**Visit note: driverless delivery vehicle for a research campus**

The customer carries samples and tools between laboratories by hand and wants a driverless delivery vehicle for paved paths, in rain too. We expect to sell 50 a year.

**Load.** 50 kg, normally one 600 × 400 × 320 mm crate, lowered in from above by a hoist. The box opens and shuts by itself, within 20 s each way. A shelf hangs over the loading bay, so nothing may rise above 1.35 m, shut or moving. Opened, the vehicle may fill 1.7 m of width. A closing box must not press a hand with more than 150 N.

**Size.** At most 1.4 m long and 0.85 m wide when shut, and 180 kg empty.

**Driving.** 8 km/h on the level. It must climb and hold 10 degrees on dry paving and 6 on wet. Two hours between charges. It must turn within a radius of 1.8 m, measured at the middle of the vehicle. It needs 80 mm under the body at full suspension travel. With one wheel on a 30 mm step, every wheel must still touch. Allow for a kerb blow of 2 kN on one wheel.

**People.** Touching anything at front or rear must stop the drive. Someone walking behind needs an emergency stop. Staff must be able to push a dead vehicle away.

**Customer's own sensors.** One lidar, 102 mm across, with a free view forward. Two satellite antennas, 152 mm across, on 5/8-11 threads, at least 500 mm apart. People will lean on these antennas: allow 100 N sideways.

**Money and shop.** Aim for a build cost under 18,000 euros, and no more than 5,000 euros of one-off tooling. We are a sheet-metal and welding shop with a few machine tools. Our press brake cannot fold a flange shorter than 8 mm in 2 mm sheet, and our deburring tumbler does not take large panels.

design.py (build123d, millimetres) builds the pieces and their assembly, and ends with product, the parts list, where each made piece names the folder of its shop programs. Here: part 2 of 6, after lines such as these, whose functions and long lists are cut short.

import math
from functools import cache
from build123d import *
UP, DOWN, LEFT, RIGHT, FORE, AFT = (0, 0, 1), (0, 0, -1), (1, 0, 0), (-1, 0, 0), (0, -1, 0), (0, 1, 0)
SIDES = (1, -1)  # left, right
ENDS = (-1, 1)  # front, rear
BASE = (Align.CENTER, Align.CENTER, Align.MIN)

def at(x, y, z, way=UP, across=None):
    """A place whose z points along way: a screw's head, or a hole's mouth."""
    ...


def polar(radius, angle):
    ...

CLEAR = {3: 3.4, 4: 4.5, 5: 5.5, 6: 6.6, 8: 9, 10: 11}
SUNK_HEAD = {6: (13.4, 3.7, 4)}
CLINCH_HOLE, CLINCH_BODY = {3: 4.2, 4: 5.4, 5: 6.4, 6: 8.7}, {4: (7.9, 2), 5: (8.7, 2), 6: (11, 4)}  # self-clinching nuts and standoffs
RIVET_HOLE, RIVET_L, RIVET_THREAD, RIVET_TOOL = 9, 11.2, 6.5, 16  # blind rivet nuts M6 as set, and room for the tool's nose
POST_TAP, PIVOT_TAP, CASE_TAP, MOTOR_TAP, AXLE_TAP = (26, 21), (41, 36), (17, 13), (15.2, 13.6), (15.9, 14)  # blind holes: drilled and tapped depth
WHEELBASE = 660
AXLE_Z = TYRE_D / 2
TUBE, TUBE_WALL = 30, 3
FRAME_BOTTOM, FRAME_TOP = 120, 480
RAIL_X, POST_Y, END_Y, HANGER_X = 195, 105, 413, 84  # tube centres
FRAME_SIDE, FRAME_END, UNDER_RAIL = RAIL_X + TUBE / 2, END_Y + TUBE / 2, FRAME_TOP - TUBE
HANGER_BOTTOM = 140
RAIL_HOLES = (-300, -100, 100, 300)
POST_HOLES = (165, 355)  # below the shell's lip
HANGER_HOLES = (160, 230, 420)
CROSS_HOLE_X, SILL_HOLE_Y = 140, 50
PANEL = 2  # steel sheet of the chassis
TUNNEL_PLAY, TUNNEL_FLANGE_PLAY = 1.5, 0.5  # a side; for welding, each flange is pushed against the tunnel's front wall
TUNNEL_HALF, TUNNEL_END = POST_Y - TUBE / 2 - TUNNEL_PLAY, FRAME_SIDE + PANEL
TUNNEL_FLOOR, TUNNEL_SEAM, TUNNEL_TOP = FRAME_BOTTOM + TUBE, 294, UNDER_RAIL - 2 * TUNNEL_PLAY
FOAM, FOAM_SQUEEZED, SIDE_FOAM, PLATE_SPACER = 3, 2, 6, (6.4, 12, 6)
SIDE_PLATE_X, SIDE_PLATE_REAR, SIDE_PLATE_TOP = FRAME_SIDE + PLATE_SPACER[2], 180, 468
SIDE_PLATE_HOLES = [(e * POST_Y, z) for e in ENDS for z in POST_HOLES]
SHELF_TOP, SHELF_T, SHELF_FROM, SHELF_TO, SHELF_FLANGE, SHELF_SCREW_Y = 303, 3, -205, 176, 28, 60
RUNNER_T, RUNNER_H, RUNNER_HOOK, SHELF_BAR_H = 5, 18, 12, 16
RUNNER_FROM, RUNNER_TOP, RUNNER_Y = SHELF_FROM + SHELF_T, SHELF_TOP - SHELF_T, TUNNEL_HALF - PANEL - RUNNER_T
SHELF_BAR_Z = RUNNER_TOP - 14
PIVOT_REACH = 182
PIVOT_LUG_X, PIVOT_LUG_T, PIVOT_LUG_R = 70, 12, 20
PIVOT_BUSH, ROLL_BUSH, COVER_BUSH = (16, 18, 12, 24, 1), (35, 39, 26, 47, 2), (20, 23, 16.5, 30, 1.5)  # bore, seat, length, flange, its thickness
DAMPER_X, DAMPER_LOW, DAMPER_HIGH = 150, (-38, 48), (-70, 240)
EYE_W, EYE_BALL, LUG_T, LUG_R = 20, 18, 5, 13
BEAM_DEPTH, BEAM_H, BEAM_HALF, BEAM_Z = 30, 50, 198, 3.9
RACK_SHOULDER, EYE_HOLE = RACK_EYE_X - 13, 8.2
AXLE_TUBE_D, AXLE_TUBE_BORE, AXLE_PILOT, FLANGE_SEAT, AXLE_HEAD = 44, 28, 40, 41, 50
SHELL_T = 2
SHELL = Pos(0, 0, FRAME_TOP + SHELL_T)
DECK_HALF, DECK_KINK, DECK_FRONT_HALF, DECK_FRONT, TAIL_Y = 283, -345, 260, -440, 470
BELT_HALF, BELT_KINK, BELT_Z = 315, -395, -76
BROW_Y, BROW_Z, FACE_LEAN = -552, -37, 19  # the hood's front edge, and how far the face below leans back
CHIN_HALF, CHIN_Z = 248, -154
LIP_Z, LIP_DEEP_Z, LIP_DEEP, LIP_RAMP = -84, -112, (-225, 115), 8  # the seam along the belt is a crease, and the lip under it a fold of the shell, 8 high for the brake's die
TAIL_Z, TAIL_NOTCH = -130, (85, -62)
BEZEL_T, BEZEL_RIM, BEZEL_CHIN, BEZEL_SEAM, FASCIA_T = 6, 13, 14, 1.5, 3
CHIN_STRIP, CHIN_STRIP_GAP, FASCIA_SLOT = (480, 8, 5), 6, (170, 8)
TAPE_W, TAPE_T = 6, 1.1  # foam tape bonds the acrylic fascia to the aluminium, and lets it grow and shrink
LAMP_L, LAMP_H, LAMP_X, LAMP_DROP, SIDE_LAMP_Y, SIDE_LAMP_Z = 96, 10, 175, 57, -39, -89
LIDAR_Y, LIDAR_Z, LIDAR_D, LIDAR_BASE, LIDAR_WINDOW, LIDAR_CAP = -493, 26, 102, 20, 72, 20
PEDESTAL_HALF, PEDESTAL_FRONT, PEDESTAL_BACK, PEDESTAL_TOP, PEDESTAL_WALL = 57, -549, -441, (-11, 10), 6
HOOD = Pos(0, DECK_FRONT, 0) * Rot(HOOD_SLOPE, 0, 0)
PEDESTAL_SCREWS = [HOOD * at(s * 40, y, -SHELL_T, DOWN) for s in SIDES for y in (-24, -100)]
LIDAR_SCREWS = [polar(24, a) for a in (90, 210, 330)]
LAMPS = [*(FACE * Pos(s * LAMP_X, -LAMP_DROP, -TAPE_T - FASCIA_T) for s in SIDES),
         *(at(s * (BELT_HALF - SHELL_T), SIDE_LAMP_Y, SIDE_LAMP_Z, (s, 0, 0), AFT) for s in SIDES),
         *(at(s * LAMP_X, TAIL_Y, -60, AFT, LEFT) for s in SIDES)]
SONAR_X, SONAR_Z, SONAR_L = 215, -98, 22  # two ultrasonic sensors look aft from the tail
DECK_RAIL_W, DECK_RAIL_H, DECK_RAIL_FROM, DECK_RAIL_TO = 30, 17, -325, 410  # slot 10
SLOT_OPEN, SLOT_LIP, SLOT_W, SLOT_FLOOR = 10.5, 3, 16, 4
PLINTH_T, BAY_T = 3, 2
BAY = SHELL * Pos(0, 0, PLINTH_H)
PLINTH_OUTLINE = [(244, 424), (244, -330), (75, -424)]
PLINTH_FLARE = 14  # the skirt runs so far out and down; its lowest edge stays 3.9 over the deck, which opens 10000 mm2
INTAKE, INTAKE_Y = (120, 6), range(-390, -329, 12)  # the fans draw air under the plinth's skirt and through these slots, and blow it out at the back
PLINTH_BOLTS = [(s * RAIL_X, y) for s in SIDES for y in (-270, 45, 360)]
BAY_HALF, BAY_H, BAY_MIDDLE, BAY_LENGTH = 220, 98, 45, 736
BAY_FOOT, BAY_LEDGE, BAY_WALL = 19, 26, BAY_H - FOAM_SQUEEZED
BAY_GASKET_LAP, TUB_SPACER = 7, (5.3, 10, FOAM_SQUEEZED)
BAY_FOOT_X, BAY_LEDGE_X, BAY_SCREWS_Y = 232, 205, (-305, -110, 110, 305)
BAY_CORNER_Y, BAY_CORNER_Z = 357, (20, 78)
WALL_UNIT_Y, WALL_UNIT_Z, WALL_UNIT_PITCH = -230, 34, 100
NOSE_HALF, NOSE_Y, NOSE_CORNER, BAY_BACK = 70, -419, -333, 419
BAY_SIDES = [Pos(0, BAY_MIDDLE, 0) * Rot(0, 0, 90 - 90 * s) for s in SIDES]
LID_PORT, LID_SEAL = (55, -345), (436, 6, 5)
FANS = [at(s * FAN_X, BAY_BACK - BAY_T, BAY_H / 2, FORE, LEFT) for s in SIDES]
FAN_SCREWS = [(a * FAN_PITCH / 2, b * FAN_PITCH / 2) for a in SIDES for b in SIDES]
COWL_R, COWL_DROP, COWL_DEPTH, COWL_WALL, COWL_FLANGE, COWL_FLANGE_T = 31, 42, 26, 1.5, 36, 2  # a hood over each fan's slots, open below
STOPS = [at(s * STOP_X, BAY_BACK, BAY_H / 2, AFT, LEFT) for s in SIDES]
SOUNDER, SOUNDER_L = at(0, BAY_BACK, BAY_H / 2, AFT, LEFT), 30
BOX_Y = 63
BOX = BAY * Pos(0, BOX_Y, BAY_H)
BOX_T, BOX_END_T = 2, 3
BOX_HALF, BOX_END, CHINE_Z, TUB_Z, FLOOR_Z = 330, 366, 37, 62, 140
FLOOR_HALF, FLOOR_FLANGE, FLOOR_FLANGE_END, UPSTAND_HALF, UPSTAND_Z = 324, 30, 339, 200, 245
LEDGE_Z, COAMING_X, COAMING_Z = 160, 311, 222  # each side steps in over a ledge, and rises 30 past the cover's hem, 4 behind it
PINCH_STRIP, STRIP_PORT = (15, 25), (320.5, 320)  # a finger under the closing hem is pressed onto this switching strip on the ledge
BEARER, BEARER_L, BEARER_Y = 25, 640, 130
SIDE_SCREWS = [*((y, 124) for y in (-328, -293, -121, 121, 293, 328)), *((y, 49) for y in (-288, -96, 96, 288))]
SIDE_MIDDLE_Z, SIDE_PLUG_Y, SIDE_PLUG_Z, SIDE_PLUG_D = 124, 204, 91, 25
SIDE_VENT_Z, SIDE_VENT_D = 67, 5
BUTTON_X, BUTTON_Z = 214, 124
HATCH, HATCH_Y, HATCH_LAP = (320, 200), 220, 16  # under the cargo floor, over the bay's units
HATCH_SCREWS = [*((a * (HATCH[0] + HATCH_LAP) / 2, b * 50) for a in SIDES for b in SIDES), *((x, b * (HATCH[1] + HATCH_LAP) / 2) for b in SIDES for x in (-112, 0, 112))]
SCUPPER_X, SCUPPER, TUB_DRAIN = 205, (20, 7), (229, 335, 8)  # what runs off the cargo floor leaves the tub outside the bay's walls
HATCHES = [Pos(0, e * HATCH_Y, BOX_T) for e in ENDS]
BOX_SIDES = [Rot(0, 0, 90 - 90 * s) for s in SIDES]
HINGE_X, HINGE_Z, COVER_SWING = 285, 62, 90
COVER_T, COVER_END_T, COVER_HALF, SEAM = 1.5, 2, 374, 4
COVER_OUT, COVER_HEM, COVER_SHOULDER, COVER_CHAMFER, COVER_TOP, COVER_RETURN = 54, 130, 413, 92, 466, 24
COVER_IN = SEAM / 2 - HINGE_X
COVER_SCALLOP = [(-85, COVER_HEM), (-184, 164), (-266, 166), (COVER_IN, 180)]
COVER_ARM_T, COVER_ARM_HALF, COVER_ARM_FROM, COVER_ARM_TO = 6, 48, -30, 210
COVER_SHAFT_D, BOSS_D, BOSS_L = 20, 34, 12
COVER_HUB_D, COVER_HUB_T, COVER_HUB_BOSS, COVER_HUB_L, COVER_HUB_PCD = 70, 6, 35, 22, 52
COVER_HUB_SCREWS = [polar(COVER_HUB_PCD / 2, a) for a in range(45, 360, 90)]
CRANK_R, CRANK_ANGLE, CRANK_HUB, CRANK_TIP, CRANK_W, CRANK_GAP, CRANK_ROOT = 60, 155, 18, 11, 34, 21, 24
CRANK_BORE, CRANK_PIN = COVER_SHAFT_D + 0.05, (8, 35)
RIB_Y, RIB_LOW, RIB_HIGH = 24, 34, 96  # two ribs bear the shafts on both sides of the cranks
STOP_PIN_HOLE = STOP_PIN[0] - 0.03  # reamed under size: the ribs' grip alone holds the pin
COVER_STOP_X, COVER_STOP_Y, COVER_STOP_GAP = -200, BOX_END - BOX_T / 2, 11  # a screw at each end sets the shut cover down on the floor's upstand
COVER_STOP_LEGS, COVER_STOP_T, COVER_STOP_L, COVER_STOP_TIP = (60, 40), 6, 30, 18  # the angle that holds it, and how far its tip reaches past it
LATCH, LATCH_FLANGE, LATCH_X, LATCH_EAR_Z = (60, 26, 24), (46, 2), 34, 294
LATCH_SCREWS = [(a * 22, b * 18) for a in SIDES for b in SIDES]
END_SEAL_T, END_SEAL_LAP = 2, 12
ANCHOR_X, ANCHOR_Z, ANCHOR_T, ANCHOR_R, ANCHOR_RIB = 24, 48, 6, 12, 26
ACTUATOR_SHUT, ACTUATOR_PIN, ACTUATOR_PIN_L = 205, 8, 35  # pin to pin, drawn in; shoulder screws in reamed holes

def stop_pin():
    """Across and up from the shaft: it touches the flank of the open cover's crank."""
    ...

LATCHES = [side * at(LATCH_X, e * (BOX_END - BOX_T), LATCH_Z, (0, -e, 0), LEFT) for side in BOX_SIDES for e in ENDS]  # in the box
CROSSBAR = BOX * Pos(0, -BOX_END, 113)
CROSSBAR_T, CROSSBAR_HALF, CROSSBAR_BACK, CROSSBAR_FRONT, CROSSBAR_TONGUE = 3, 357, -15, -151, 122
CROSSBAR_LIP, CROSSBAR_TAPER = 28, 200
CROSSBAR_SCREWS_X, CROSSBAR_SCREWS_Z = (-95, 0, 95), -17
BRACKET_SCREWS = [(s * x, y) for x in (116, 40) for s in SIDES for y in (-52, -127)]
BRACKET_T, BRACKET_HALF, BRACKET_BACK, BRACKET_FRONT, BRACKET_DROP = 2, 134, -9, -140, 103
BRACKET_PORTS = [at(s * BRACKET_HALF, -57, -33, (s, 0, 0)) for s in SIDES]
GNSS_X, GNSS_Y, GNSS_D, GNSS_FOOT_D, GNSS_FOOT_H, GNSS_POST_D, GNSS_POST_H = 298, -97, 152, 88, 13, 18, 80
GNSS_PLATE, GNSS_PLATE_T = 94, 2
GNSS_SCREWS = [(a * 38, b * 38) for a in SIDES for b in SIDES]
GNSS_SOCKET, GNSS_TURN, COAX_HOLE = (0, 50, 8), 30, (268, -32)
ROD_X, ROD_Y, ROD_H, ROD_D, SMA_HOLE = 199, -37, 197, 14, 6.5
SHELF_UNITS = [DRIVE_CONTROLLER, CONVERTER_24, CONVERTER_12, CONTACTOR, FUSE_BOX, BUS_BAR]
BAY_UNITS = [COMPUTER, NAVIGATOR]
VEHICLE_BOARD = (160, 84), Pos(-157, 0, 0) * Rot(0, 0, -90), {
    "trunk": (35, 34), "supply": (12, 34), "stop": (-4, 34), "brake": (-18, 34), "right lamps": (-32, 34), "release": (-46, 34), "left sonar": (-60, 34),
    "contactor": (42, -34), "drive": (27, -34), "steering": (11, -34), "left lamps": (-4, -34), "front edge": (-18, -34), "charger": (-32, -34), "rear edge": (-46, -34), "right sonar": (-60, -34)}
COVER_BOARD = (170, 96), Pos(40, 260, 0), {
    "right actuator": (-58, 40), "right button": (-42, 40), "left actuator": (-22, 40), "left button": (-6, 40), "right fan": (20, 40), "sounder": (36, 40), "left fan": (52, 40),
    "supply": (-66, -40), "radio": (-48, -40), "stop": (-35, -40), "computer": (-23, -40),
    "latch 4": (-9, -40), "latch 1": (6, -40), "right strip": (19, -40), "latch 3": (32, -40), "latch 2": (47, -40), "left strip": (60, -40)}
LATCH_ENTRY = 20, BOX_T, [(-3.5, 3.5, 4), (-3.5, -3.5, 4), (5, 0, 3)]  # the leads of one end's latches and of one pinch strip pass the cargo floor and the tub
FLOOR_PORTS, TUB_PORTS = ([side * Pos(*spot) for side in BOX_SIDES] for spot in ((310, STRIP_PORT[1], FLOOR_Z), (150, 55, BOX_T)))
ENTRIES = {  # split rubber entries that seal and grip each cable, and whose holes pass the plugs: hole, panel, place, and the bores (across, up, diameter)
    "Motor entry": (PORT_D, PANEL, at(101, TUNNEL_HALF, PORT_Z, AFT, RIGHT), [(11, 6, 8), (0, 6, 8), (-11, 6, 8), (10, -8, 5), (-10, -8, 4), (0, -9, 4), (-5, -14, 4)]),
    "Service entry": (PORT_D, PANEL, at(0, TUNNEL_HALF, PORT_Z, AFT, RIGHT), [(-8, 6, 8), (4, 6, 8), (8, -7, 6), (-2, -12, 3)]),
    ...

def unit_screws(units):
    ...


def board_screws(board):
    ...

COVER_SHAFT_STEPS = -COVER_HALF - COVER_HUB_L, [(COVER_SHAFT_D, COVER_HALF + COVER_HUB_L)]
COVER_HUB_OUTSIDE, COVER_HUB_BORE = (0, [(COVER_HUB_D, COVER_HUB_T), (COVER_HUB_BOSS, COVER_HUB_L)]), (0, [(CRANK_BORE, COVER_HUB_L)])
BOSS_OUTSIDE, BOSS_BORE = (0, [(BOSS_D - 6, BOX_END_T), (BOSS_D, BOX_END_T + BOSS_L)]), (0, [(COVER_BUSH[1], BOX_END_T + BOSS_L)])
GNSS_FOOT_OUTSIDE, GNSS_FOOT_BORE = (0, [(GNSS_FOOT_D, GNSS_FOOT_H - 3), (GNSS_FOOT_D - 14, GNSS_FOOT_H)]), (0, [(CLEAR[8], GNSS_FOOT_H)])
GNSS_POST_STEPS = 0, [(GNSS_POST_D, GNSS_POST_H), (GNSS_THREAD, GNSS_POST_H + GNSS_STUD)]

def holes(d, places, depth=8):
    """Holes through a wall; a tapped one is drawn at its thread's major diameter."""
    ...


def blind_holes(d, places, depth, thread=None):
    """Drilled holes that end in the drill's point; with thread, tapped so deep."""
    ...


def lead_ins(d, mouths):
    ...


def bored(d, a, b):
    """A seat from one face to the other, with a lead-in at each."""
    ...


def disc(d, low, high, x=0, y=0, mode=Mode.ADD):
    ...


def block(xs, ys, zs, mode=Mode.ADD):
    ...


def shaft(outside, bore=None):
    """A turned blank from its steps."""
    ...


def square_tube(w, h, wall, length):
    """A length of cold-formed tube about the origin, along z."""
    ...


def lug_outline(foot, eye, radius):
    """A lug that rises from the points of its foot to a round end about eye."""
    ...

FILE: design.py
def folded(t, inward, *facets):
    """Sheet of thickness t, bent with an inside radius of t. Each facet is the list of its corners on the outer skin, and
    inward is the side of the first one on which the metal lies. A further facet hangs by its first edge on an earlier
    one; where two others meet, they leave an open corner."""
    rings = [[Vector(p) for p in facet] for facet in facets]
    normal = lambda ring: sum((a.cross(b) for a, b in zip(ring, ring[1:] + ring[:1])), Vector()).normalized()
    sides = lambda ring: list(zip(ring, ring[1:] + ring[:1]))
    same = lambda a, b: (a - b).length < 0.01
    if normal(rings[0]).dot(Vector(inward)) > 0:
        rings[0].reverse()
    hinges = []
    for k, ring in enumerate(rings[1:], 1):
        parent, side, (a, b) = next((j, i, e) for j in range(k) for i, e in enumerate(sides(rings[j])) if all(any(same(p, q) for q in e) for p in ring[:2]))
        if same(ring[0], a):
            ring[:] = [ring[1], ring[0], *ring[:1:-1]]
        hinges.append((parent, side, k))
    normals = [normal(ring) for ring in rings]
    flats = []
    for k, ring in enumerate(rings):
        lines = []
        for i, (a, b) in enumerate(sides(ring)):
            along, back = (b - a).normalized(), 0
            for j in (j for j, other in enumerate(rings) if j != k and any(same(a, q) and same(b, p) for p, q in sides(other))):
                half = math.tan(math.radians(normals[k].get_angle(normals[j])) / 2)
                convex = normals[k].cross(normals[j]).dot(along) > 0
                bent = (k, i, j) in hinges or (i == 0 and any(h[0] == j and h[2] == k for h in hinges))
                back = t * half * (1 + convex) if bent else t * half + 0.3
            lines.append((a + normals[k].cross(along) * back, along))
        flats.append([q + v * ((p - q).cross(u).dot(normals[k]) / v.cross(u).dot(normals[k])) for (p, u), (q, v) in zip(lines[-1:] + lines[:-1], lines)])
    flanged = {(parent, side) for parent, side, _ in hinges}
    relieved = lambda k, corner: {(k, (corner - 1) % len(flats[k])), (k, corner % len(flats[k]))} <= flanged

    def relief(k, corner):
        """Where two bends run into one corner, both stop short of it, and a notch reaches past them."""
        p, n = flats[k][corner], normals[k]
        u, v = ((flats[k][j % len(flats[k])] - p).normalized() * t for j in (corner - 1, corner + 1))
        return [p + u * 0.7, p + u * 0.7 + u.cross(n) / 2, p + v * 0.7 + n.cross(v) / 2, p + v * 0.7] if relieved(k, corner) else [p]

    outlines, bends = [[p for corner in range(len(flat)) for p in relief(k, corner)] for k, flat in enumerate(flats)], []
    for parent, side, k in hinges:
        a, b = relief(parent, side)[-1], relief(parent, (side + 1) % len(flats[parent]))[0]
        along, n = (b - a).normalized(), normals[parent]
        ends = sorted((p - a).dot(along) for p in flats[k][:2])
        p, q = a + along * max(ends[0], 0), a + along * min(ends[1], (b - a).length)
        convex = n.cross(normals[k]).dot(along) > 0
        axis = Axis(p - n * 2 * t, along) if convex else Axis(p + n * t, -along)
        bends.append(Solid.revolve(Face(Wire.make_polygon([p, q, q - n * t, p - n * t])), n.get_angle(normals[k]), axis))
        if relieved(parent, side) or relieved(parent, side + 1):  # the notch reaches as far into the flange
            first, second, third, *rest, last = flats[k]
            up, root = along.cross(normals[k]), lambda r: first + along * (r - first).dot(along)
            rise = lambda r, toward: r + (toward - r) * (t / 2 / (toward - r).dot(up))
            notched = [rise(first, last), root(q) + up * t / 2, root(q), root(p), root(p) + up * t / 2, rise(second, third), third, *rest, last]
            outlines[k] = [r for r, following in sides(notched) if not same(r, following)]
    solids = [Solid.extrude(Face(Wire.make_polygon(outline)), -n * t) for outline, n in zip(outlines, normals)] + bends
    add(solids[0].fuse(*solids[1:]) if hinges else solids[0])


def swept(section, low, high, base=0, along="y"):
    """The facets of one section (across, z) that runs from low to high; the one after corner base stays flat."""
    point = lambda corner, v: (corner[0], v, corner[1]) if along == "y" else (v, *corner)
    facet = lambda a, b: [point(a, low), point(a, high), point(b, high), point(b, low)]
    return [*(facet(a, b) for a, b in zip(section[base:], section[base + 1:])), *(facet(section[k], section[k - 1]) for k in range(base, 0, -1))]


def other_side(points):
    return [(-p[0], *p[1:]) for p in points]


def both_sides(points):
    """A symmetric outline from its left half."""
    return [*points, *other_side(points)[::-1]]


def lamp_windows(places):
    with BuildSketch(*places) as windows:
        SlotOverall(LAMP_L + 0.4, LAMP_H + 0.4)
    extrude(windows.sketch, 6, both=True, mode=Mode.SUBTRACT)


def entry_holes(frame, *names):
    """In a piece that stands at frame."""
    for hole, _, place, _ in (ENTRIES[name] for name in names):
        holes(hole, [frame.inverse() * place])


# ---------------------------------------------------------------- shell

def face_y(z):
    """Where the leaning front face lies at that height."""
    return BROW_Y + (BROW_Z - z) * math.tan(math.radians(FACE_LEAN))


def wing_point(z):
    """Where the tapering front part of the shell's flank meets the front face."""
    taper = (DECK_HALF - DECK_FRONT_HALF) / (DECK_KINK - DECK_FRONT)
    flare = (BELT_HALF - DECK_HALF - taper * (BELT_KINK - DECK_KINK)) / BELT_Z
    return DECK_HALF + taper * (face_y(z) - DECK_KINK) + flare * z, face_y(z), z


def face_outline(rim=0, chin=0):
    """The six-sided front face in its own plane, less a rim."""
    down = lambda z: (z - BROW_Z) / math.cos(math.radians(FACE_LEAN))
    return both_sides([(wing_point(BROW_Z)[0] - 0.6 * rim, -rim), (wing_point(BELT_Z)[0] - 1.2 * rim, down(BELT_Z)), (CHIN_HALF - 0.4 * rim, down(CHIN_Z) + chin)])


def make_shell():
    rear, kink, front = (DECK_HALF, TAIL_Y, 0), (DECK_HALF, DECK_KINK, 0), (DECK_FRONT_HALF, DECK_FRONT, 0)
    belt_kink, brow = (BELT_HALF, BELT_KINK, BELT_Z), wing_point(BROW_Z)
    flank = [rear, kink, belt_kink, (BELT_HALF, TAIL_Y, BELT_Z)]
    wing = [kink, front, brow, wing_point(BELT_Z), belt_kink]
    hood = [front, *other_side([front, brow]), brow]
    lip = [*flank[2:], *((BELT_HALF, y, z) for y, z in ((TAIL_Y, LIP_Z), (LIP_DEEP[1] + LIP_RAMP, LIP_Z), (LIP_DEEP[1], LIP_DEEP_Z), (LIP_DEEP[0], LIP_DEEP_Z), (LIP_DEEP[0] - LIP_RAMP, LIP_Z), (BELT_KINK, LIP_Z)))]
    with BuildPart() as shell:
        folded(SHELL_T, DOWN, both_sides([rear, kink, front]), hood, wing, other_side(wing), flank, other_side(flank), lip, other_side(lip))
        lamp_windows(LAMPS[2:4])
        holes(CLEAR[6], [(s * RAIL_X, y) for s in SIDES for y in RAIL_HOLES])
        entry_holes(SHELL, "Harness grommet")
        holes(CLEAR[4], PEDESTAL_SCREWS)
    return shell.part


def cheek_corners():
    """The facet under the left wing, from the chin to the lip."""
    top_front, top_rear = Vector(wing_point(BELT_Z)) - Vector(0, -0.2, 1.8), Vector(BELT_HALF, BELT_KINK - 0.5, BELT_Z - 1.8)
    chin = Vector(CHIN_HALF, face_y(CHIN_Z), CHIN_Z)
    return [top_front, top_rear, top_rear + (chin - top_front) * ((LIP_Z - BELT_Z) / (CHIN_Z - BELT_Z)) - Vector(0, 4, 0), chin]


def cheek_plane(side):
    a, b, _, c = (Vector(side * p.X, p.Y, p.Z) for p in cheek_corners())
    return Plane(a, x_dir=b - a, z_dir=(b - a).cross(c - a))


def make_cheek():
    with BuildPart() as cheek:
        with BuildSketch():
            Polygon(*(tuple(cheek_plane(1).to_local_coords(p))[:2] for p in cheek_corners()), align=None)
        extrude(amount=SHELL_T, dir=UP)
    return cheek.part


def make_tail_panel():
    with BuildPart() as tail:
        with BuildSketch():
            Polygon(*both_sides([(DECK_HALF, 0), (BELT_HALF, BELT_Z), (BELT_HALF, LIP_Z), (CHIN_HALF, TAIL_Z), (TAIL_NOTCH[0] + 25, TAIL_Z), TAIL_NOTCH]), align=None)
        extrude(amount=SHELL_T, dir=UP)
        lamp_windows([Pos(lamp.position.X, lamp.position.Z) for lamp in LAMPS[4:]])
        holes(22.3, [(s * SONAR_X, SONAR_Z) for s in SIDES])
    return tail.part


def face_ring(keep):
    """The rim of the front face, above or below its seam at the belt line."""
    with BuildSketch() as ring:
        Polygon(*face_outline()[::-1], align=None)
        Polygon(*face_outline(BEZEL_RIM, BEZEL_CHIN)[::-1], align=None, mode=Mode.SUBTRACT)
        fillet(ring.vertices(), 3)
        with Locations((0, face_outline()[1][1] + keep * (BEZEL_SEAM + CHIN_HALF) / 2)):
            Rectangle(2 * BELT_HALF, CHIN_HALF, mode=Mode.INTERSECT)
    return ring.sketch


def make_bezel():
    with BuildPart() as bezel:
        extrude(face_ring(1), BEZEL_T, dir=UP)
    return bezel.part


def make_chin():
    with BuildPart() as chin:
        extrude(face_ring(-1), BEZEL_T, dir=UP)
    return chin.part


def make_chin_strip():
    with BuildPart() as strip:
        Box(*CHIN_STRIP)
    return strip.part


def make_chin_tape():
    with BuildPart() as tape:
        Box(CHIN_STRIP[0], TAPE_W, TAPE_T, align=BASE)
    return tape.part


def chin_strip_y():
    return face_outline(0, BEZEL_CHIN + CHIN_STRIP_GAP + CHIN_STRIP[1] / 2)[2][1]


def fascia_outline():
    with BuildSketch() as outline:
        Polygon(*face_outline(7, 6)[::-1], align=None)
    return outline.sketch


def make_fascia():
    with BuildPart() as fascia:
        with BuildSketch() as plate:
            add(fascia_outline())
            fillet(plate.vertices(), 3)
            with Locations((0, -LAMP_DROP)):
                SlotOverall(*FASCIA_SLOT, mode=Mode.SUBTRACT)
        extrude(amount=FASCIA_T)
        lamp_windows([Pos(s * LAMP_X, -LAMP_DROP) for s in SIDES])
    return fascia.part


def make_fascia_tape():
    """It is laid from the roll along the fascia's six edges."""
    with BuildPart() as tape:
        with BuildSketch() as band:
            add(fascia_outline())
            fillet(band.vertices(), 3)
            offset(fascia_outline(), -TAPE_W, mode=Mode.SUBTRACT)
        extrude(amount=TAPE_T)
    return tape.part


def make_lidar_pedestal():
    """z from the deck, about the lidar's axis."""
    hood = Pos(0, -LIDAR_Y, 0) * HOOD
    front, back = PEDESTAL_FRONT - LIDAR_Y, PEDESTAL_BACK - LIDAR_Y
    with BuildPart() as pedestal:
        with BuildSketch(Plane.YZ):
            Polygon((front, BROW_Z - 5), (back, BROW_Z - 5), (back, PEDESTAL_TOP[1]), (front, PEDESTAL_TOP[0]), align=None)
        extrude(amount=PEDESTAL_HALF, both=True)
        fillet(pedestal.edges().filter_by(Axis.Z), 3)
        disc(LIDAR_D, BROW_Z, LIDAR_Z)
        split(bisect_by=Plane(hood))
        disc(LIDAR_D - 2 * PEDESTAL_WALL - 6, BROW_Z - 5, LIDAR_Z - PEDESTAL_WALL, mode=Mode.SUBTRACT)
        holes(CLEAR[4], [(x, y, LIDAR_Z) for x, y in LIDAR_SCREWS])
        holes(3.3, [Pos(0, -LIDAR_Y, 0) * screw for screw in PEDESTAL_SCREWS], 15)  # pilots for tapping screws
    return pedestal.part


def deck_rail_section():
    lip = DECK_RAIL_H - SLOT_LIP
    return both_sides([(DECK_RAIL_W / 2, 0), (DECK_RAIL_W / 2, DECK_RAIL_H), (SLOT_OPEN / 2, DECK_RAIL_H), (SLOT_OPEN / 2, lip), (SLOT_W / 2, lip), (SLOT_W / 2, SLOT_FLOOR)])


def make_deck_rail():
    with BuildPart() as rail:
        with BuildSketch(Plane.XZ.offset(-DECK_RAIL_FROM)):
            Polygon(*deck_rail_section(), align=None)
            with Locations(*((s * (DECK_RAIL_W + SLOT_W) / 4, DECK_RAIL_H / 2) for s in SIDES)):
                Rectangle(3, DECK_RAIL_H - 7, mode=Mode.SUBTRACT)
        extrude(amount=DECK_RAIL_TO - DECK_RAIL_FROM, dir=AFT)
        holes(CLEAR[6], [(0, y) for y in RAIL_HOLES])
    return rail.part


# ---------------------------------------------------------------- bay

def bay_screws(x, z=0):
    return [side * Pos(x, y, z) for side in BAY_SIDES for y in BAY_SCREWS_Y]


def corner_screws(end):
    return [at(s * BAY_HALF, BAY_MIDDLE + end * BAY_CORNER_Y, z, (s, 0, 0)) for s in SIDES for z in BAY_CORNER_Z]


def wall_unit_screws():
    return [at(BAY_HALF, WALL_UNIT_Y + s * WALL_UNIT_PITCH / 2, WALL_UNIT_Z, LEFT) for s in SIDES]


def make_plinth():
    top = [Vector(*p, 0) for p in both_sides(PLINTH_OUTLINE)]
    outward = [(b - a).normalized().cross(Vector(DOWN)) for a, b in zip(top, top[1:] + top[:1])]
    foot = [p + (m + n) * (PLINTH_FLARE / (1 + m.dot(n))) - Vector(0, 0, PLINTH_FLARE) for p, m, n in zip(top, outward[-1:] + outward[:-1], outward)]
    with BuildPart() as plinth:
        folded(PLINTH_T, DOWN, top, *([top[k - 1], top[k], foot[k], foot[k - 1]] for k in range(len(top))))
        holes(CLEAR[8], PLINTH_BOLTS)
        entry_holes(BAY, "Plinth grommet")
        holes(CLINCH_HOLE[5], bay_screws(BAY_FOOT_X))
        holes(CLINCH_HOLE[4], unit_screws(BAY_UNITS))
        holes(CLINCH_HOLE[3], board_screws(COVER_BOARD))
        with BuildSketch():
            with Locations(*((0, y) for y in INTAKE_Y)):
                SlotOverall(*INTAKE)
        extrude(amount=-PLINTH_T, mode=Mode.SUBTRACT)
    return plinth.part


def make_bay_side():
    section = [(BAY_HALF + BAY_FOOT, BAY_T), (BAY_HALF, BAY_T), (BAY_HALF, BAY_WALL), (BAY_HALF - BAY_LEDGE, BAY_WALL)]
    with BuildPart() as side:
        folded(BAY_T, RIGHT, *swept(section, -BAY_LENGTH / 2, BAY_LENGTH / 2, base=1))
        holes(CLEAR[5], [(BAY_FOOT_X, y) for y in BAY_SCREWS_Y])
        holes(CLINCH_HOLE[5], [(BAY_LEDGE_X, y, BAY_WALL) for y in BAY_SCREWS_Y])
        holes(CLEAR[4], [*(at(BAY_HALF, e * BAY_CORNER_Y, z, LEFT) for e in ENDS for z in BAY_CORNER_Z), *wall_unit_screws()], 4)
    return side.part


def corner_tab(end, y, top):
    """The tab of the bay's nose or back, which turns at y in the wall's whole height, and runs on inside the bay's side, under its ledge."""
    step, tip, under = BAY_MIDDLE + end * (BAY_LENGTH / 2 + 0.5), BAY_MIDDLE + end * (BAY_CORNER_Y - 8), BAY_WALL - 2 * BAY_T - 0.5
    return [(BAY_HALF - BAY_T, *corner) for corner in ((y, 0), (y, top), (step, top), (step, under), (tip, under), (tip, 0))]


def make_bay_nose():
    tab = corner_tab(-1, NOSE_CORNER, BAY_H)
    wall = [(NOSE_HALF, NOSE_Y, BAY_H), (NOSE_HALF, NOSE_Y, 0), *tab[:2]]
    with BuildPart() as nose:
        folded(BAY_T, AFT, both_sides(wall[:2]), wall, other_side(wall), tab, other_side(tab))
        holes(CLINCH_HOLE[4], corner_screws(-1))
        entry_holes(BAY, "Lidar entry")
    return nose.part


def make_bay_lid():
    with BuildPart() as lid:
        with BuildSketch():
            Polygon(*both_sides([(NOSE_HALF, NOSE_Y), (BAY_HALF, NOSE_CORNER), (BAY_HALF, BOX_Y - BOX_END - 0.5)]), align=None)
        extrude(amount=BAY_T)
        entry_holes(BAY * Pos(0, 0, BAY_H), "Lid entry")
    return lid.part


def make_lid_seal():
    """It is stuck to the foot of the box's front, and is squeezed onto the lid across the slit between them."""
    with BuildPart() as seal:
        Box(*LID_SEAL, align=(Align.CENTER, Align.MAX, Align.MIN))
    return seal.part


def make_bay_back():
    tab = corner_tab(1, BAY_BACK, BAY_WALL)
    with BuildPart() as back:
        folded(BAY_T, FORE, both_sides(tab[:2]), tab, other_side(tab))
        holes(CLINCH_HOLE[4], corner_screws(1))
        holes(22.3, [*STOPS, SOUNDER])
        holes(CLEAR[4], [fan * Pos(x, y, 0) for fan in FANS for x, y in FAN_SCREWS])
        with BuildSketch(*FANS):  # finger guards
            for y in range(-24, 25, 8):
                with Locations((0, y)):
                    SlotOverall(2 * math.sqrt(28 ** 2 - y ** 2), 5)
        extrude(amount=4, both=True, mode=Mode.SUBTRACT)
    return back.part


def make_fan_cowl():
    """About the fan's axis, from the outside of the bay's back; y is the height."""
    with BuildPart() as cowl:
        with BuildSketch() as flange:
            with Locations((0, COWL_FLANGE)):
                RectangleRounded(2 * COWL_FLANGE, COWL_FLANGE + COWL_DROP, 4, align=(Align.CENTER, Align.MAX))
        extrude(flange.sketch, COWL_FLANGE_T)
        for wall, mode in ((0, Mode.ADD), (COWL_WALL, Mode.SUBTRACT)):
            with BuildSketch() as arch:
                Circle(COWL_R - wall)
                Rectangle(2 * (COWL_R - wall), COWL_DROP, align=(Align.CENTER, Align.MAX))
            extrude(arch.sketch, COWL_DEPTH - wall, mode=mode)
        holes(CLEAR[4], [(x, y) for x, y in FAN_SCREWS if y > 0])
    return cowl.part


def make_bay_gasket():
    """It lies on both ledges and laps over the back's edge; the tub's spacers stand in its holes."""
    front, inner = BAY_MIDDLE - BAY_LENGTH / 2, BAY_HALF - BAY_LEDGE
    with BuildPart() as gasket:
        with BuildSketch():
            Polygon(*both_sides([(inner, BAY_BACK - BAY_T - BAY_GASKET_LAP), (inner, front), (BAY_HALF, front), (BAY_HALF, BAY_BACK + BAY_GASKET_LAP)]), align=None)
        extrude(amount=FOAM)
        holes(TUB_SPACER[1], bay_screws(BAY_LEDGE_X))
    return gasket.part


# ---------------------------------------------------------------- box

def side_screws(rows):
    return [side * at(BOX_HALF + BOX_T, y, z, LEFT) for side in BOX_SIDES for y, z in rows]


def tub_floor(x):
    """How high the inside of the tub's sloping part lies there."""
    slope = CHINE_Z / (BOX_HALF - BAY_HALF)
    return (x - BAY_HALF) * slope + BOX_T * math.hypot(1, slope)


def make_box_tub():
    section = [(BAY_HALF, 0), (BOX_HALF, CHINE_Z), (BOX_HALF, TUB_Z)]
    with BuildPart() as tub:
        folded(BOX_T, UP, *swept(other_side(section)[::-1] + section, BOX_END_T - BOX_END, BOX_END - BOX_END_T, base=2))
        holes(CLEAR[5], [Pos(0, -BOX_Y, 0) * screw for screw in bay_screws(BAY_LEDGE_X)])
        holes(CLINCH_HOLE[4], side_screws(SIDE_SCREWS[6:]), 5)
        entry_holes(BOX, "Tub entry")
        holes(LATCH_ENTRY[0], TUB_PORTS)
        holes(TUB_DRAIN[2], [at(s * TUB_DRAIN[0], e * TUB_DRAIN[1], tub_floor(TUB_DRAIN[0]), (-s * CHINE_Z, 0, BOX_HALF - BAY_HALF)) for s in SIDES for e in ENDS], 4)
        holes(CLINCH_HOLE[4], [hatch * Pos(x, y, 0) for hatch in HATCHES for x, y in HATCH_SCREWS])
        with BuildSketch(*HATCHES):
            RectangleRounded(*HATCH, 20)
        extrude(amount=-BOX_T, mode=Mode.SUBTRACT)
    return tub.part


def hatch_outline():
    with BuildSketch() as outline:
        RectangleRounded(*(size + 2 * HATCH_LAP for size in HATCH), 10)
        with Locations(*HATCH_SCREWS):
            Circle(CLEAR[4] / 2, mode=Mode.SUBTRACT)
    return outline.sketch


def make_service_hatch():
    with BuildPart() as hatch:
        extrude(hatch_outline(), BOX_T)
    return hatch.part


def make_hatch_gasket():
    with BuildPart() as gasket:
        with BuildSketch():
            add(hatch_outline())
            RectangleRounded(*HATCH, 20, mode=Mode.SUBTRACT)
        extrude(amount=FOAM)
    return gasket.part


def box_end():
    """An end of the box's base, facing forward, with the ledge that carries the floor."""
    top = FLOOR_Z - BOX_T
    edge = [(BOX_HALF, 0, top), (-BOX_HALF, 0, top)]
    folded(BOX_END_T, AFT, both_sides([(BAY_HALF, 0, 0), (BOX_HALF, 0, CHINE_Z), edge[0]]), [*edge, (-BOX_HALF, 24, top), (BOX_HALF, 24, top)])
    holes(BOSS_D - 5.8, [at(s * HINGE_X, 0, HINGE_Z, FORE) for s in SIDES])


def make_box_front():
    with BuildPart() as front:
        box_end()
        holes(CLINCH_HOLE[6], [at(x, 0, (BOX.inverse() * CROSSBAR).position.Z + CROSSBAR_SCREWS_Z, FORE) for x in CROSSBAR_SCREWS_X])
        holes(8.2, [at(s * BUTTON_X, 0, BUTTON_Z, FORE) for s in SIDES])
    return front.part


def make_box_back():
    with BuildPart() as back:
        box_end()
        with Locations(*((s * SCUPPER_X, 0, 0) for s in SIDES)):
            Box(SCUPPER[0], 2 * BOX_END_T, SCUPPER[1], align=BASE, mode=Mode.SUBTRACT)
    return back.part

def make_box_side():
    section = [(BOX_HALF + BOX_T, CHINE_Z), (BOX_HALF + BOX_T, LEDGE_Z), (COAMING_X, LEDGE_Z), (COAMING_X, COAMING_Z)]
    with BuildPart() as side:
        folded(BOX_T, RIGHT, *swept(section, -BOX_END, BOX_END))
        holes(CLEAR[4], side_screws(SIDE_SCREWS))
        holes(CLEAR[5], side_screws([(0, SIDE_MIDDLE_Z)]))
        holes(SIDE_PLUG_D, side_screws([(e * SIDE_PLUG_Y, SIDE_PLUG_Z) for e in ENDS]))
        holes(SIDE_VENT_D, side_screws([(e * SIDE_PLUG_Y, SIDE_VENT_Z) for e in ENDS]))
        holes(5, [(*STRIP_PORT, LEDGE_Z)])
    return side.part


def make_cargo_floor():
    edge = [(FLOOR_HALF, -BOX_END), (FLOOR_HALF, -FLOOR_FLANGE_END), (BOX_HALF, -FLOOR_FLANGE_END), (BOX_HALF, FLOOR_FLANGE_END), (FLOOR_HALF, FLOOR_FLANGE_END), (FLOOR_HALF, BOX_END)]
    flange = [(BOX_HALF, y, z) for y, z in ((-FLOOR_FLANGE_END, FLOOR_Z), (FLOOR_FLANGE_END, FLOOR_Z), (FLOOR_FLANGE_END, FLOOR_Z - FLOOR_FLANGE), (-FLOOR_FLANGE_END, FLOOR_Z - FLOOR_FLANGE))]
    inner = BOX_END - BOX_T
    floor = both_sides([(x, max(-inner, min(inner, y)), FLOOR_Z) for x, y in edge])
    side, ledge, coaming, ear = BOX_HALF - 0.5, LEDGE_Z - BOX_T - 0.5, COAMING_X - BOX_T - 0.5, LATCH_X + LATCH[0] / 2
    outline = [(FLOOR_HALF, FLOOR_Z), (FLOOR_HALF, FLOOR_Z + 4), (side, FLOOR_Z + 8), (side, ledge - 2), (side - 2, ledge), (coaming, ledge), (coaming, COAMING_Z), (UPSTAND_HALF, UPSTAND_Z), (ear, UPSTAND_Z), (ear, LATCH_EAR_Z)]
    upstand = lambda y: [(x, y, z) for x, z in (*other_side(outline[:1]), *both_sides(outline)[:-1])]  # it follows the box's sides, and its ear carries two latches
    with BuildPart() as tray:
        folded(BOX_T, DOWN, floor, flange, other_side(flange), upstand(-inner), upstand(inner))
        holes(CLINCH_HOLE[4], side_screws(SIDE_SCREWS[:6]), 5)
        holes(CLINCH_HOLE[5], side_screws([(0, SIDE_MIDDLE_Z)]), 5)
        holes(CLINCH_HOLE[4], [latch * Pos(x, y, 0) for latch in LATCHES for x, y in LATCH_SCREWS])
        holes(LATCH_ENTRY[0], FLOOR_PORTS)
    return tray.part


def make_floor_bearer():
    with BuildPart() as bearer:
        square_tube(BEARER, BEARER, 2, BEARER_L)
    return bearer.part


def make_shaft_boss():
    with BuildPart() as boss:
        shaft(BOSS_OUTSIDE, BOSS_BORE)
    return boss.part


def make_anchor_lug():
    """A rib from one wall of the bay to the other, which holds the tails of both actuators."""
    end, head = BAY_HALF - 6, ANCHOR_X + ANCHOR_R
    with BuildPart() as lug:
        with BuildSketch() as outline:
            Polygon(*both_sides([(end, BOX_T), (end, ANCHOR_RIB / 2), (end / 2, ANCHOR_RIB), (head, ANCHOR_RIB), (head, ANCHOR_Z + ANCHOR_R)]), align=None)
            fillet(outline.vertices().group_by(Axis.Y)[-1], ANCHOR_R)
            fillet([v for v in outline.vertices() if math.dist((abs(v.X), v.Y), (head, ANCHOR_RIB)) < 0.01], 4)
        extrude(amount=ANCHOR_T)
        holes(ACTUATOR_PIN, [(s * ANCHOR_X, ANCHOR_Z) for s in SIDES])
    return lug.part


def make_bearing_rib():
    """From one side of the tub to the other, with a way for water over each chine."""
    wall, way = BOX_HALF - BOX_T, 10
    foot = [(BAY_HALF - way, BOX_T), (BAY_HALF - way / 2, way), (BAY_HALF + way / 2, way), *((x, tub_floor(x)) for x in (BAY_HALF + way, wall - 4)), (wall, tub_floor(wall) + 4)]
    with BuildPart() as rib:
        with BuildSketch() as outline:
            Polygon(*both_sides([*foot, (wall, RIB_HIGH), (HINGE_X - BOSS_D / 2, RIB_HIGH), (HINGE_X - 85, RIB_LOW)]), align=None)
            fillet(outline.vertices().filter_by(lambda v: v.Y in (RIB_LOW, RIB_HIGH)), 6)
        extrude(amount=BOX_END_T)
        holes(BOSS_D - 5.8, [(s * HINGE_X, HINGE_Z) for s in SIDES])
        holes(STOP_PIN_HOLE, [(s * (HINGE_X + stop_pin()[0]), HINGE_Z + stop_pin()[1]) for s in SIDES])
    return rib.part


# ---------------------------------------------------------------- covers

def cover_section():
    return [(COVER_IN, COVER_TOP), (COVER_OUT - COVER_CHAMFER, COVER_TOP), (COVER_OUT, COVER_SHOULDER), (COVER_OUT, COVER_HEM)]


def make_cover_skin():
    with BuildPart() as skin:
        folded(COVER_T, DOWN, *swept([(COVER_IN, COVER_TOP - COVER_RETURN), *cover_section(), (COVER_OUT - COVER_RETURN, COVER_HEM)], -COVER_HALF, COVER_HALF, base=1))
    return skin.part


def make_cover_end():
    with BuildPart() as end:
        with BuildSketch() as outline:
            Polygon(*(cover_section() + COVER_SCALLOP)[::-1], align=None)
            fillet(outline.vertices(), 2 * COVER_T)
        extrude(amount=COVER_END_T)
    return end.part


def make_cover_arm():
    with BuildPart() as arm:
        with BuildSketch() as outline:
            with Locations((0, COVER_ARM_FROM)):
                Rectangle(2 * COVER_ARM_HALF, COVER_ARM_TO - COVER_ARM_FROM, align=(Align.CENTER, Align.MIN))
            fillet(outline.vertices(), 10)
            with Locations((COVER_OUT - COVER_RETURN - 0.5, COVER_HEM - 0.2)):  # the skin's lower return passes here
                Rectangle(COVER_RETURN, COVER_ARM_T, align=Align.MIN, mode=Mode.SUBTRACT)
            with Locations((0, COVER_ARM_FROM)):  # the fork drops over the shaft
                SlotCenterToCenter(-2 * COVER_ARM_FROM, COVER_SHAFT_D + 0.4, rotation=90, mode=Mode.SUBTRACT)
        extrude(amount=COVER_ARM_T)
        holes(6, COVER_HUB_SCREWS)
        holes(7, [(-7, 96)])  # it hangs by this hole for coating
    return arm.part


def make_cover_hub():
    with BuildPart() as hub:
        shaft(COVER_HUB_OUTSIDE, COVER_HUB_BORE)
        with Locations(*((x, y, COVER_HUB_T) for x, y in COVER_HUB_SCREWS)):
            CounterSinkHole(CLEAR[6] / 2, SUNK_HEAD[6][0] / 2, counter_sink_angle=90)
        holes(CRANK_PIN[0], [at(0, 0, COVER_HUB_L / 2, LEFT)], COVER_HUB_BOSS)
    return hub.part


def make_end_seal():
    """It is stuck behind the left cover's end, and laps behind the right one's."""
    inner, outer, low, high = COVER_IN + END_SEAL_LAP, COVER_IN - SEAM - END_SEAL_LAP, COVER_SCALLOP[-1][1] + 2, COVER_TOP - COVER_RETURN - 2
    with BuildPart() as seal:
        with BuildSketch():
            Polygon((inner, low), (inner, high), (COVER_IN - SEAM, high), (outer, high - END_SEAL_LAP), (outer, low), align=None)
        extrude(amount=END_SEAL_T)
    return seal.part


def make_cover_stop():
    """A length of angle along y, which is welded end-on to the cover's end. It has a hole for the screw at either end, so that one piece serves at all four places."""
    heel, ys = COVER_STOP_TIP - COVER_STOP_LEGS[0], (-COVER_STOP_L / 2, COVER_STOP_L / 2)
    with BuildPart() as stop:
        block((heel, COVER_STOP_TIP), ys, (0, COVER_STOP_T))
        block((heel, heel + COVER_STOP_T), ys, (0, COVER_STOP_LEGS[1]))
        holes(6, [(0, e * (COVER_STOP_Y - COVER_HALF + COVER_STOP_L / 2)) for e in ENDS])
    return stop.part


def make_cover_shaft():
    with BuildPart() as bar:
        shaft(COVER_SHAFT_STEPS)
        holes(CRANK_PIN[0], [Rot(0, 0, -CRANK_ANGLE) * at(0, 0, 0, AFT), *(at(0, 0, e * (COVER_HALF + COVER_HUB_L / 2), LEFT) for e in ENDS)], COVER_SHAFT_D)
    return bar.part


def crank_outline():
    with BuildSketch() as outline:
        add(lug_outline([(0, CRANK_HUB), (0, -CRANK_HUB)], (CRANK_R, 0), CRANK_TIP))
        Circle(CRANK_HUB)
    return outline.sketch


def make_cover_crank():
    with BuildPart() as crank:
        extrude(crank_outline(), CRANK_W / 2, both=True)
        block((CRANK_ROOT, 2 * CRANK_R), (-CRANK_R, CRANK_R), (-CRANK_GAP / 2, CRANK_GAP / 2), Mode.SUBTRACT)
        bored(CRANK_BORE, (0, 0, -CRANK_W / 2), (0, 0, CRANK_W / 2))
        holes(ACTUATOR_PIN, [(CRANK_R, 0)], CRANK_W)
        holes(CRANK_PIN[0], [at(0, 0, 0, AFT)], 2 * CRANK_HUB)
    return crank.part


# ---------------------------------------------------------------- crossbar

def make_crossbar():
    lip_half = CROSSBAR_HALF - 6
    top = both_sides([(CROSSBAR_TONGUE, 0, 0), (CROSSBAR_TONGUE, CROSSBAR_BACK, 0), (CROSSBAR_HALF - 12, CROSSBAR_BACK, 0), (CROSSBAR_HALF, CROSSBAR_BACK - 14, 0), (CROSSBAR_HALF, CROSSBAR_FRONT + 14, 0), (lip_half, CROSSBAR_FRONT, 0)])
    lip = [(x, CROSSBAR_FRONT, z) for x, z in ((-lip_half, 0), (lip_half, 0), (lip_half, -9), (CROSSBAR_TAPER, -CROSSBAR_LIP), (-CROSSBAR_TAPER, -CROSSBAR_LIP), (-lip_half, -9))]
    foot = [(x, 0, z) for x, z in ((-CROSSBAR_TONGUE, 0), (CROSSBAR_TONGUE, 0), (CROSSBAR_TONGUE, -40), (-CROSSBAR_TONGUE, -40))]
    with BuildPart() as bar:
        folded(CROSSBAR_T, DOWN, top, lip, foot)
        holes(CLEAR[6], [at(x, 0, CROSSBAR_SCREWS_Z, FORE) for x in CROSSBAR_SCREWS_X])
        holes(10, [at(x, CROSSBAR_FRONT, CROSSBAR_SCREWS_Z, FORE) for x in CROSSBAR_SCREWS_X])  # the key reaches the screws through these
        holes(CLEAR[5], BRACKET_SCREWS)
        holes(SMA_HOLE, [(s * ROD_X, ROD_Y) for s in SIDES])
        holes(CLEAR[8], [(s * GNSS_X, GNSS_Y) for s in SIDES])
        holes(CLINCH_HOLE[4], [(s * GNSS_X + x, GNSS_Y + y) for s in SIDES for x, y in GNSS_SCREWS])
        holes(12, both_sides([COAX_HOLE]))
    return bar.part


def make_crossbar_bracket():
    """The crossbar lies on it; its two gussets are welded to the box's front."""
    top = -CROSSBAR_T
    gusset = [(BRACKET_HALF, y, z) for y, z in ((BRACKET_BACK, top), (BRACKET_FRONT, top), (BRACKET_FRONT, -18), (-14, -BRACKET_DROP), (0, -BRACKET_DROP), (0, -22), (BRACKET_BACK, -13))]
    with BuildPart() as bracket:
        folded(BRACKET_T, DOWN, both_sides(gusset[:2]), gusset, other_side(gusset))
        holes(CLINCH_HOLE[5], BRACKET_SCREWS)
        holes(30, BRACKET_PORTS)  # the antennas' cables
    return bracket.part


def make_antenna_plate():
    with BuildPart() as plate:
        with BuildSketch():
            RectangleRounded(GNSS_PLATE, GNSS_PLATE, 8)
        extrude(amount=GNSS_PLATE_T)
        holes(CLEAR[8], [(0, 0)])
        holes(CLEAR[4], GNSS_SCREWS)
    return plate.part


def make_antenna_foot():
    with BuildPart() as foot:
        shaft(GNSS_FOOT_OUTSIDE, GNSS_FOOT_BORE)
    return foot.part


def make_antenna_post():
    with BuildPart() as post:
        shaft(GNSS_POST_STEPS)
        blind_holes(8, [at(0, 0, 0, DOWN)], *POST_TAP)
    return post.part


# ---------------------------------------------------------------- frame; its tubes run along z, with holes for rivet nuts in the +x wall

def rivet_mouths(spots):
    return [at(TUBE / 2, 0, z, LEFT) for z in spots]


def frame_tube(length, spots):
    with BuildPart() as tube:
        square_tube(TUBE, TUBE, TUBE_WALL, length)
        if spots:
            holes(RIVET_HOLE, rivet_mouths(spots))
            lead_ins(RIVET_HOLE, rivet_mouths(spots))  # the nut's head lies flush
    return tube.part


POST_MIDDLE, HANGER_MIDDLE = (FRAME_BOTTOM + UNDER_RAIL) / 2, (HANGER_BOTTOM + UNDER_RAIL) / 2
FRAME_TUBES = {  # length, and the places of the holes from its middle
    "Frame rail": (2 * FRAME_END, RAIL_HOLES),
    "End member": (2 * RAIL_X - TUBE, ()),
    "Cross member": (2 * RAIL_X - TUBE, (-CROSS_HOLE_X, CROSS_HOLE_X)),
    "Frame post": (UNDER_RAIL - FRAME_BOTTOM, [z - POST_MIDDLE for z in POST_HOLES]),
    "Sill": (2 * POST_Y - TUBE, (-SILL_HOLE_Y, SILL_HOLE_Y)),
    "Hanger": (UNDER_RAIL - HANGER_BOTTOM, [z - HANGER_MIDDLE for z in HANGER_HOLES]),
}


def make_frame_rail():
    return frame_tube(*FRAME_TUBES["Frame rail"])


def make_end_member():
    return frame_tube(*FRAME_TUBES["End member"])


def make_cross_member():
    return frame_tube(*FRAME_TUBES["Cross member"])


def make_frame_post():
    return frame_tube(*FRAME_TUBES["Frame post"])


def make_sill():
    return frame_tube(*FRAME_TUBES["Sill"])


def make_hanger():
    return frame_tube(*FRAME_TUBES["Hanger"])


def make_pivot_lug():
    """About the pivot: x toward the vehicle's middle, y up. It is notched over the floor's cross member."""
    near, top = WHEELBASE / 2 - PIVOT_REACH - POST_Y - TUBE / 2, FRAME_BOTTOM + TUBE - AXLE_Z
    with BuildPart() as lug:
        with BuildSketch():
            add(lug_outline([(near - 9, top - 26), (near, top - 26), (near, top), (near + 24, top), (near + 24, top + 9)], (0, 0), PIVOT_LUG_R))
        extrude(amount=PIVOT_LUG_T / 2, both=True)
        holes(PIVOT_BUSH[1], [(0, 0)])
    return lug.part


def damper_lug(foot, eye, notch=None):
    """x toward the vehicle's middle, y up, about the eye."""
    with BuildPart() as lug:
        with BuildSketch():
            add(lug_outline([(x - eye[0], y - eye[1]) for x, y in foot], (0, 0), LUG_R))
            if notch:
                with Locations((-eye[0], -eye[1])):
                    Circle(notch / 2, mode=Mode.SUBTRACT)
        extrude(amount=LUG_T / 2, both=True)
        holes(EYE_HOLE, [(0, 0)])
    return lug.part


def make_upper_lug():
    y, z = END_Y - WHEELBASE / 2, UNDER_RAIL - AXLE_Z
    return damper_lug([(-y + 16, z), (-y - 12, z)], DAMPER_HIGH)


def make_front_lug():
    y, z = -BEAM_DEPTH / 2, BEAM_Z + BEAM_H / 2
    return damper_lug([(y - 9, z - 34), (y, z - 34), (y, z), (y + 22, z), (y + 22, z + 8)], DAMPER_LOW)


def make_rear_lug():
    r, aim = AXLE_TUBE_D / 2, math.degrees(math.atan2(DAMPER_LOW[1], DAMPER_LOW[0]))
    return damper_lug([polar(r + 5, aim + 62), polar(r - 2, aim + 62), polar(r - 2, aim - 62), polar(r + 5, aim - 62)], DAMPER_LOW, AXLE_TUBE_D + 0.2)


def channel(wall):
    """A half of the tunnel, along x; its walls reach so far up or down from z = 0."""
    section = [(-TUNNEL_HALF, wall), (-TUNNEL_HALF, 0), (TUNNEL_HALF, 0), (TUNNEL_HALF, wall)]
    folded(PANEL, (0, 0, wall), *swept(section, -TUNNEL_END, TUNNEL_END, base=1, along="x"))


def make_battery_tray():
    with BuildPart() as tray:
        channel(TUNNEL_SEAM - TUNNEL_FLOOR)
        holes(RIVET_TOOL, [(s * RAIL_X, e * SILL_HOLE_Y) for s in SIDES for e in ENDS])
    return tray.part


def make_electrical_box():
    with BuildPart() as box:
        channel(TUNNEL_SEAM - TUNNEL_TOP)
        entry_holes(Pos(0, 0, TUNNEL_TOP), "Motor entry", "Service entry", "Steering entry", "Lamp entry", "Tail entry", "Trunk entry")
    return box.part


def tunnel_ring(gap, hole):
    """A ring over the posts, whose opening is wider than the tunnel by gap a side; x runs along the vehicle, y is the height."""
    with BuildSketch() as ring:
        with Locations((0, (FRAME_BOTTOM + SIDE_PLATE_TOP) / 2)):
            RectangleRounded(2 * POST_Y + TUBE, SIDE_PLATE_TOP - FRAME_BOTTOM, 6)
        with Locations((0, (TUNNEL_FLOOR + TUNNEL_TOP) / 2)):
            RectangleRounded(2 * (TUNNEL_HALF + gap), TUNNEL_TOP - TUNNEL_FLOOR + 2 * gap, 2 * PANEL + gap, mode=Mode.SUBTRACT)
        with Locations(*SIDE_PLATE_HOLES):
            Circle(hole / 2, mode=Mode.SUBTRACT)
    return ring.sketch


def make_tunnel_flange():
    with BuildPart() as flange:
        extrude(tunnel_ring(TUNNEL_FLANGE_PLAY, RIVET_TOOL), PANEL)
    return flange.part


def make_shelf_runner():
    """x runs across the vehicle, y up from the shelf's underside. It backs the tunnel's seam, and its hook holds the shelf's far end down."""
    tip, root, end, slot = SHELF_TO - RUNNER_HOOK, SHELF_TO + 2, SHELF_TO + RUNNER_HOOK, SHELF_T + 0.3
    with BuildPart() as runner:
        with BuildSketch():
            Polygon((RUNNER_FROM, -RUNNER_H), (end, -RUNNER_H), (end, RUNNER_HOOK), (tip, RUNNER_HOOK), (tip, slot + 2), (tip + 5, slot), (root, slot), (root, 0),
                    (RUNNER_FROM + 8, 0), (RUNNER_FROM, -4), align=None)
        extrude(amount=RUNNER_T / 2, both=True)
    return runner.part


def make_shelf_bar():
    with BuildPart() as bar:
        Box(2 * RUNNER_Y, SHELF_BAR_H, RUNNER_T, align=BASE)
        holes(6, [(s * SHELF_SCREW_Y, 0) for s in SIDES])
    return bar.part


def make_shelf():
    half = TUNNEL_HALF - PANEL - 1
    with BuildPart() as shelf:
        folded(SHELF_T, DOWN, *swept([(SHELF_FROM, -SHELF_FLANGE), (SHELF_FROM, 0), (SHELF_TO, 0)], -half, half, base=1))
        holes(CLEAR[6], [at(SHELF_FROM, s * SHELF_SCREW_Y, SHELF_BAR_Z - SHELF_TOP, RIGHT) for s in SIDES])
        holes(CLINCH_HOLE[4], unit_screws(SHELF_UNITS))
        holes(CLINCH_HOLE[3], board_screws(VEHICLE_BOARD))
    return shelf.part


def make_belly_plate():
    with BuildPart() as plate:
        with BuildSketch():
            RectangleRounded(2 * FRAME_SIDE, 2 * POST_Y + TUBE, 4)
        extrude(amount=PANEL)
        holes(CLEAR[6], [(s * CROSS_HOLE_X, e * POST_Y) for s in SIDES for e in ENDS])
    return plate.part


def make_side_plate():
    """x runs along the vehicle, y is the height."""
    with BuildPart() as plate:
        with BuildSketch() as outline:
            with Locations((-POST_Y - TUBE / 2, FRAME_BOTTOM)):
                Rectangle(SIDE_PLATE_REAR + POST_Y + TUBE / 2, SIDE_PLATE_TOP - FRAME_BOTTOM, align=Align.MIN)
            fillet(outline.vertices(), 6)
        extrude(amount=PANEL)
        holes(CLEAR[6], SIDE_PLATE_HOLES)
    return plate.part


def make_side_gasket():
    """Soft semi-closed EPDM, which is squeezed by a third. It is stuck to a side plate, where the spacers in its holes locate it."""
    with BuildPart() as gasket:
        extrude(tunnel_ring(-PANEL, PLATE_SPACER[1]), SIDE_FOAM)
    return gasket.part
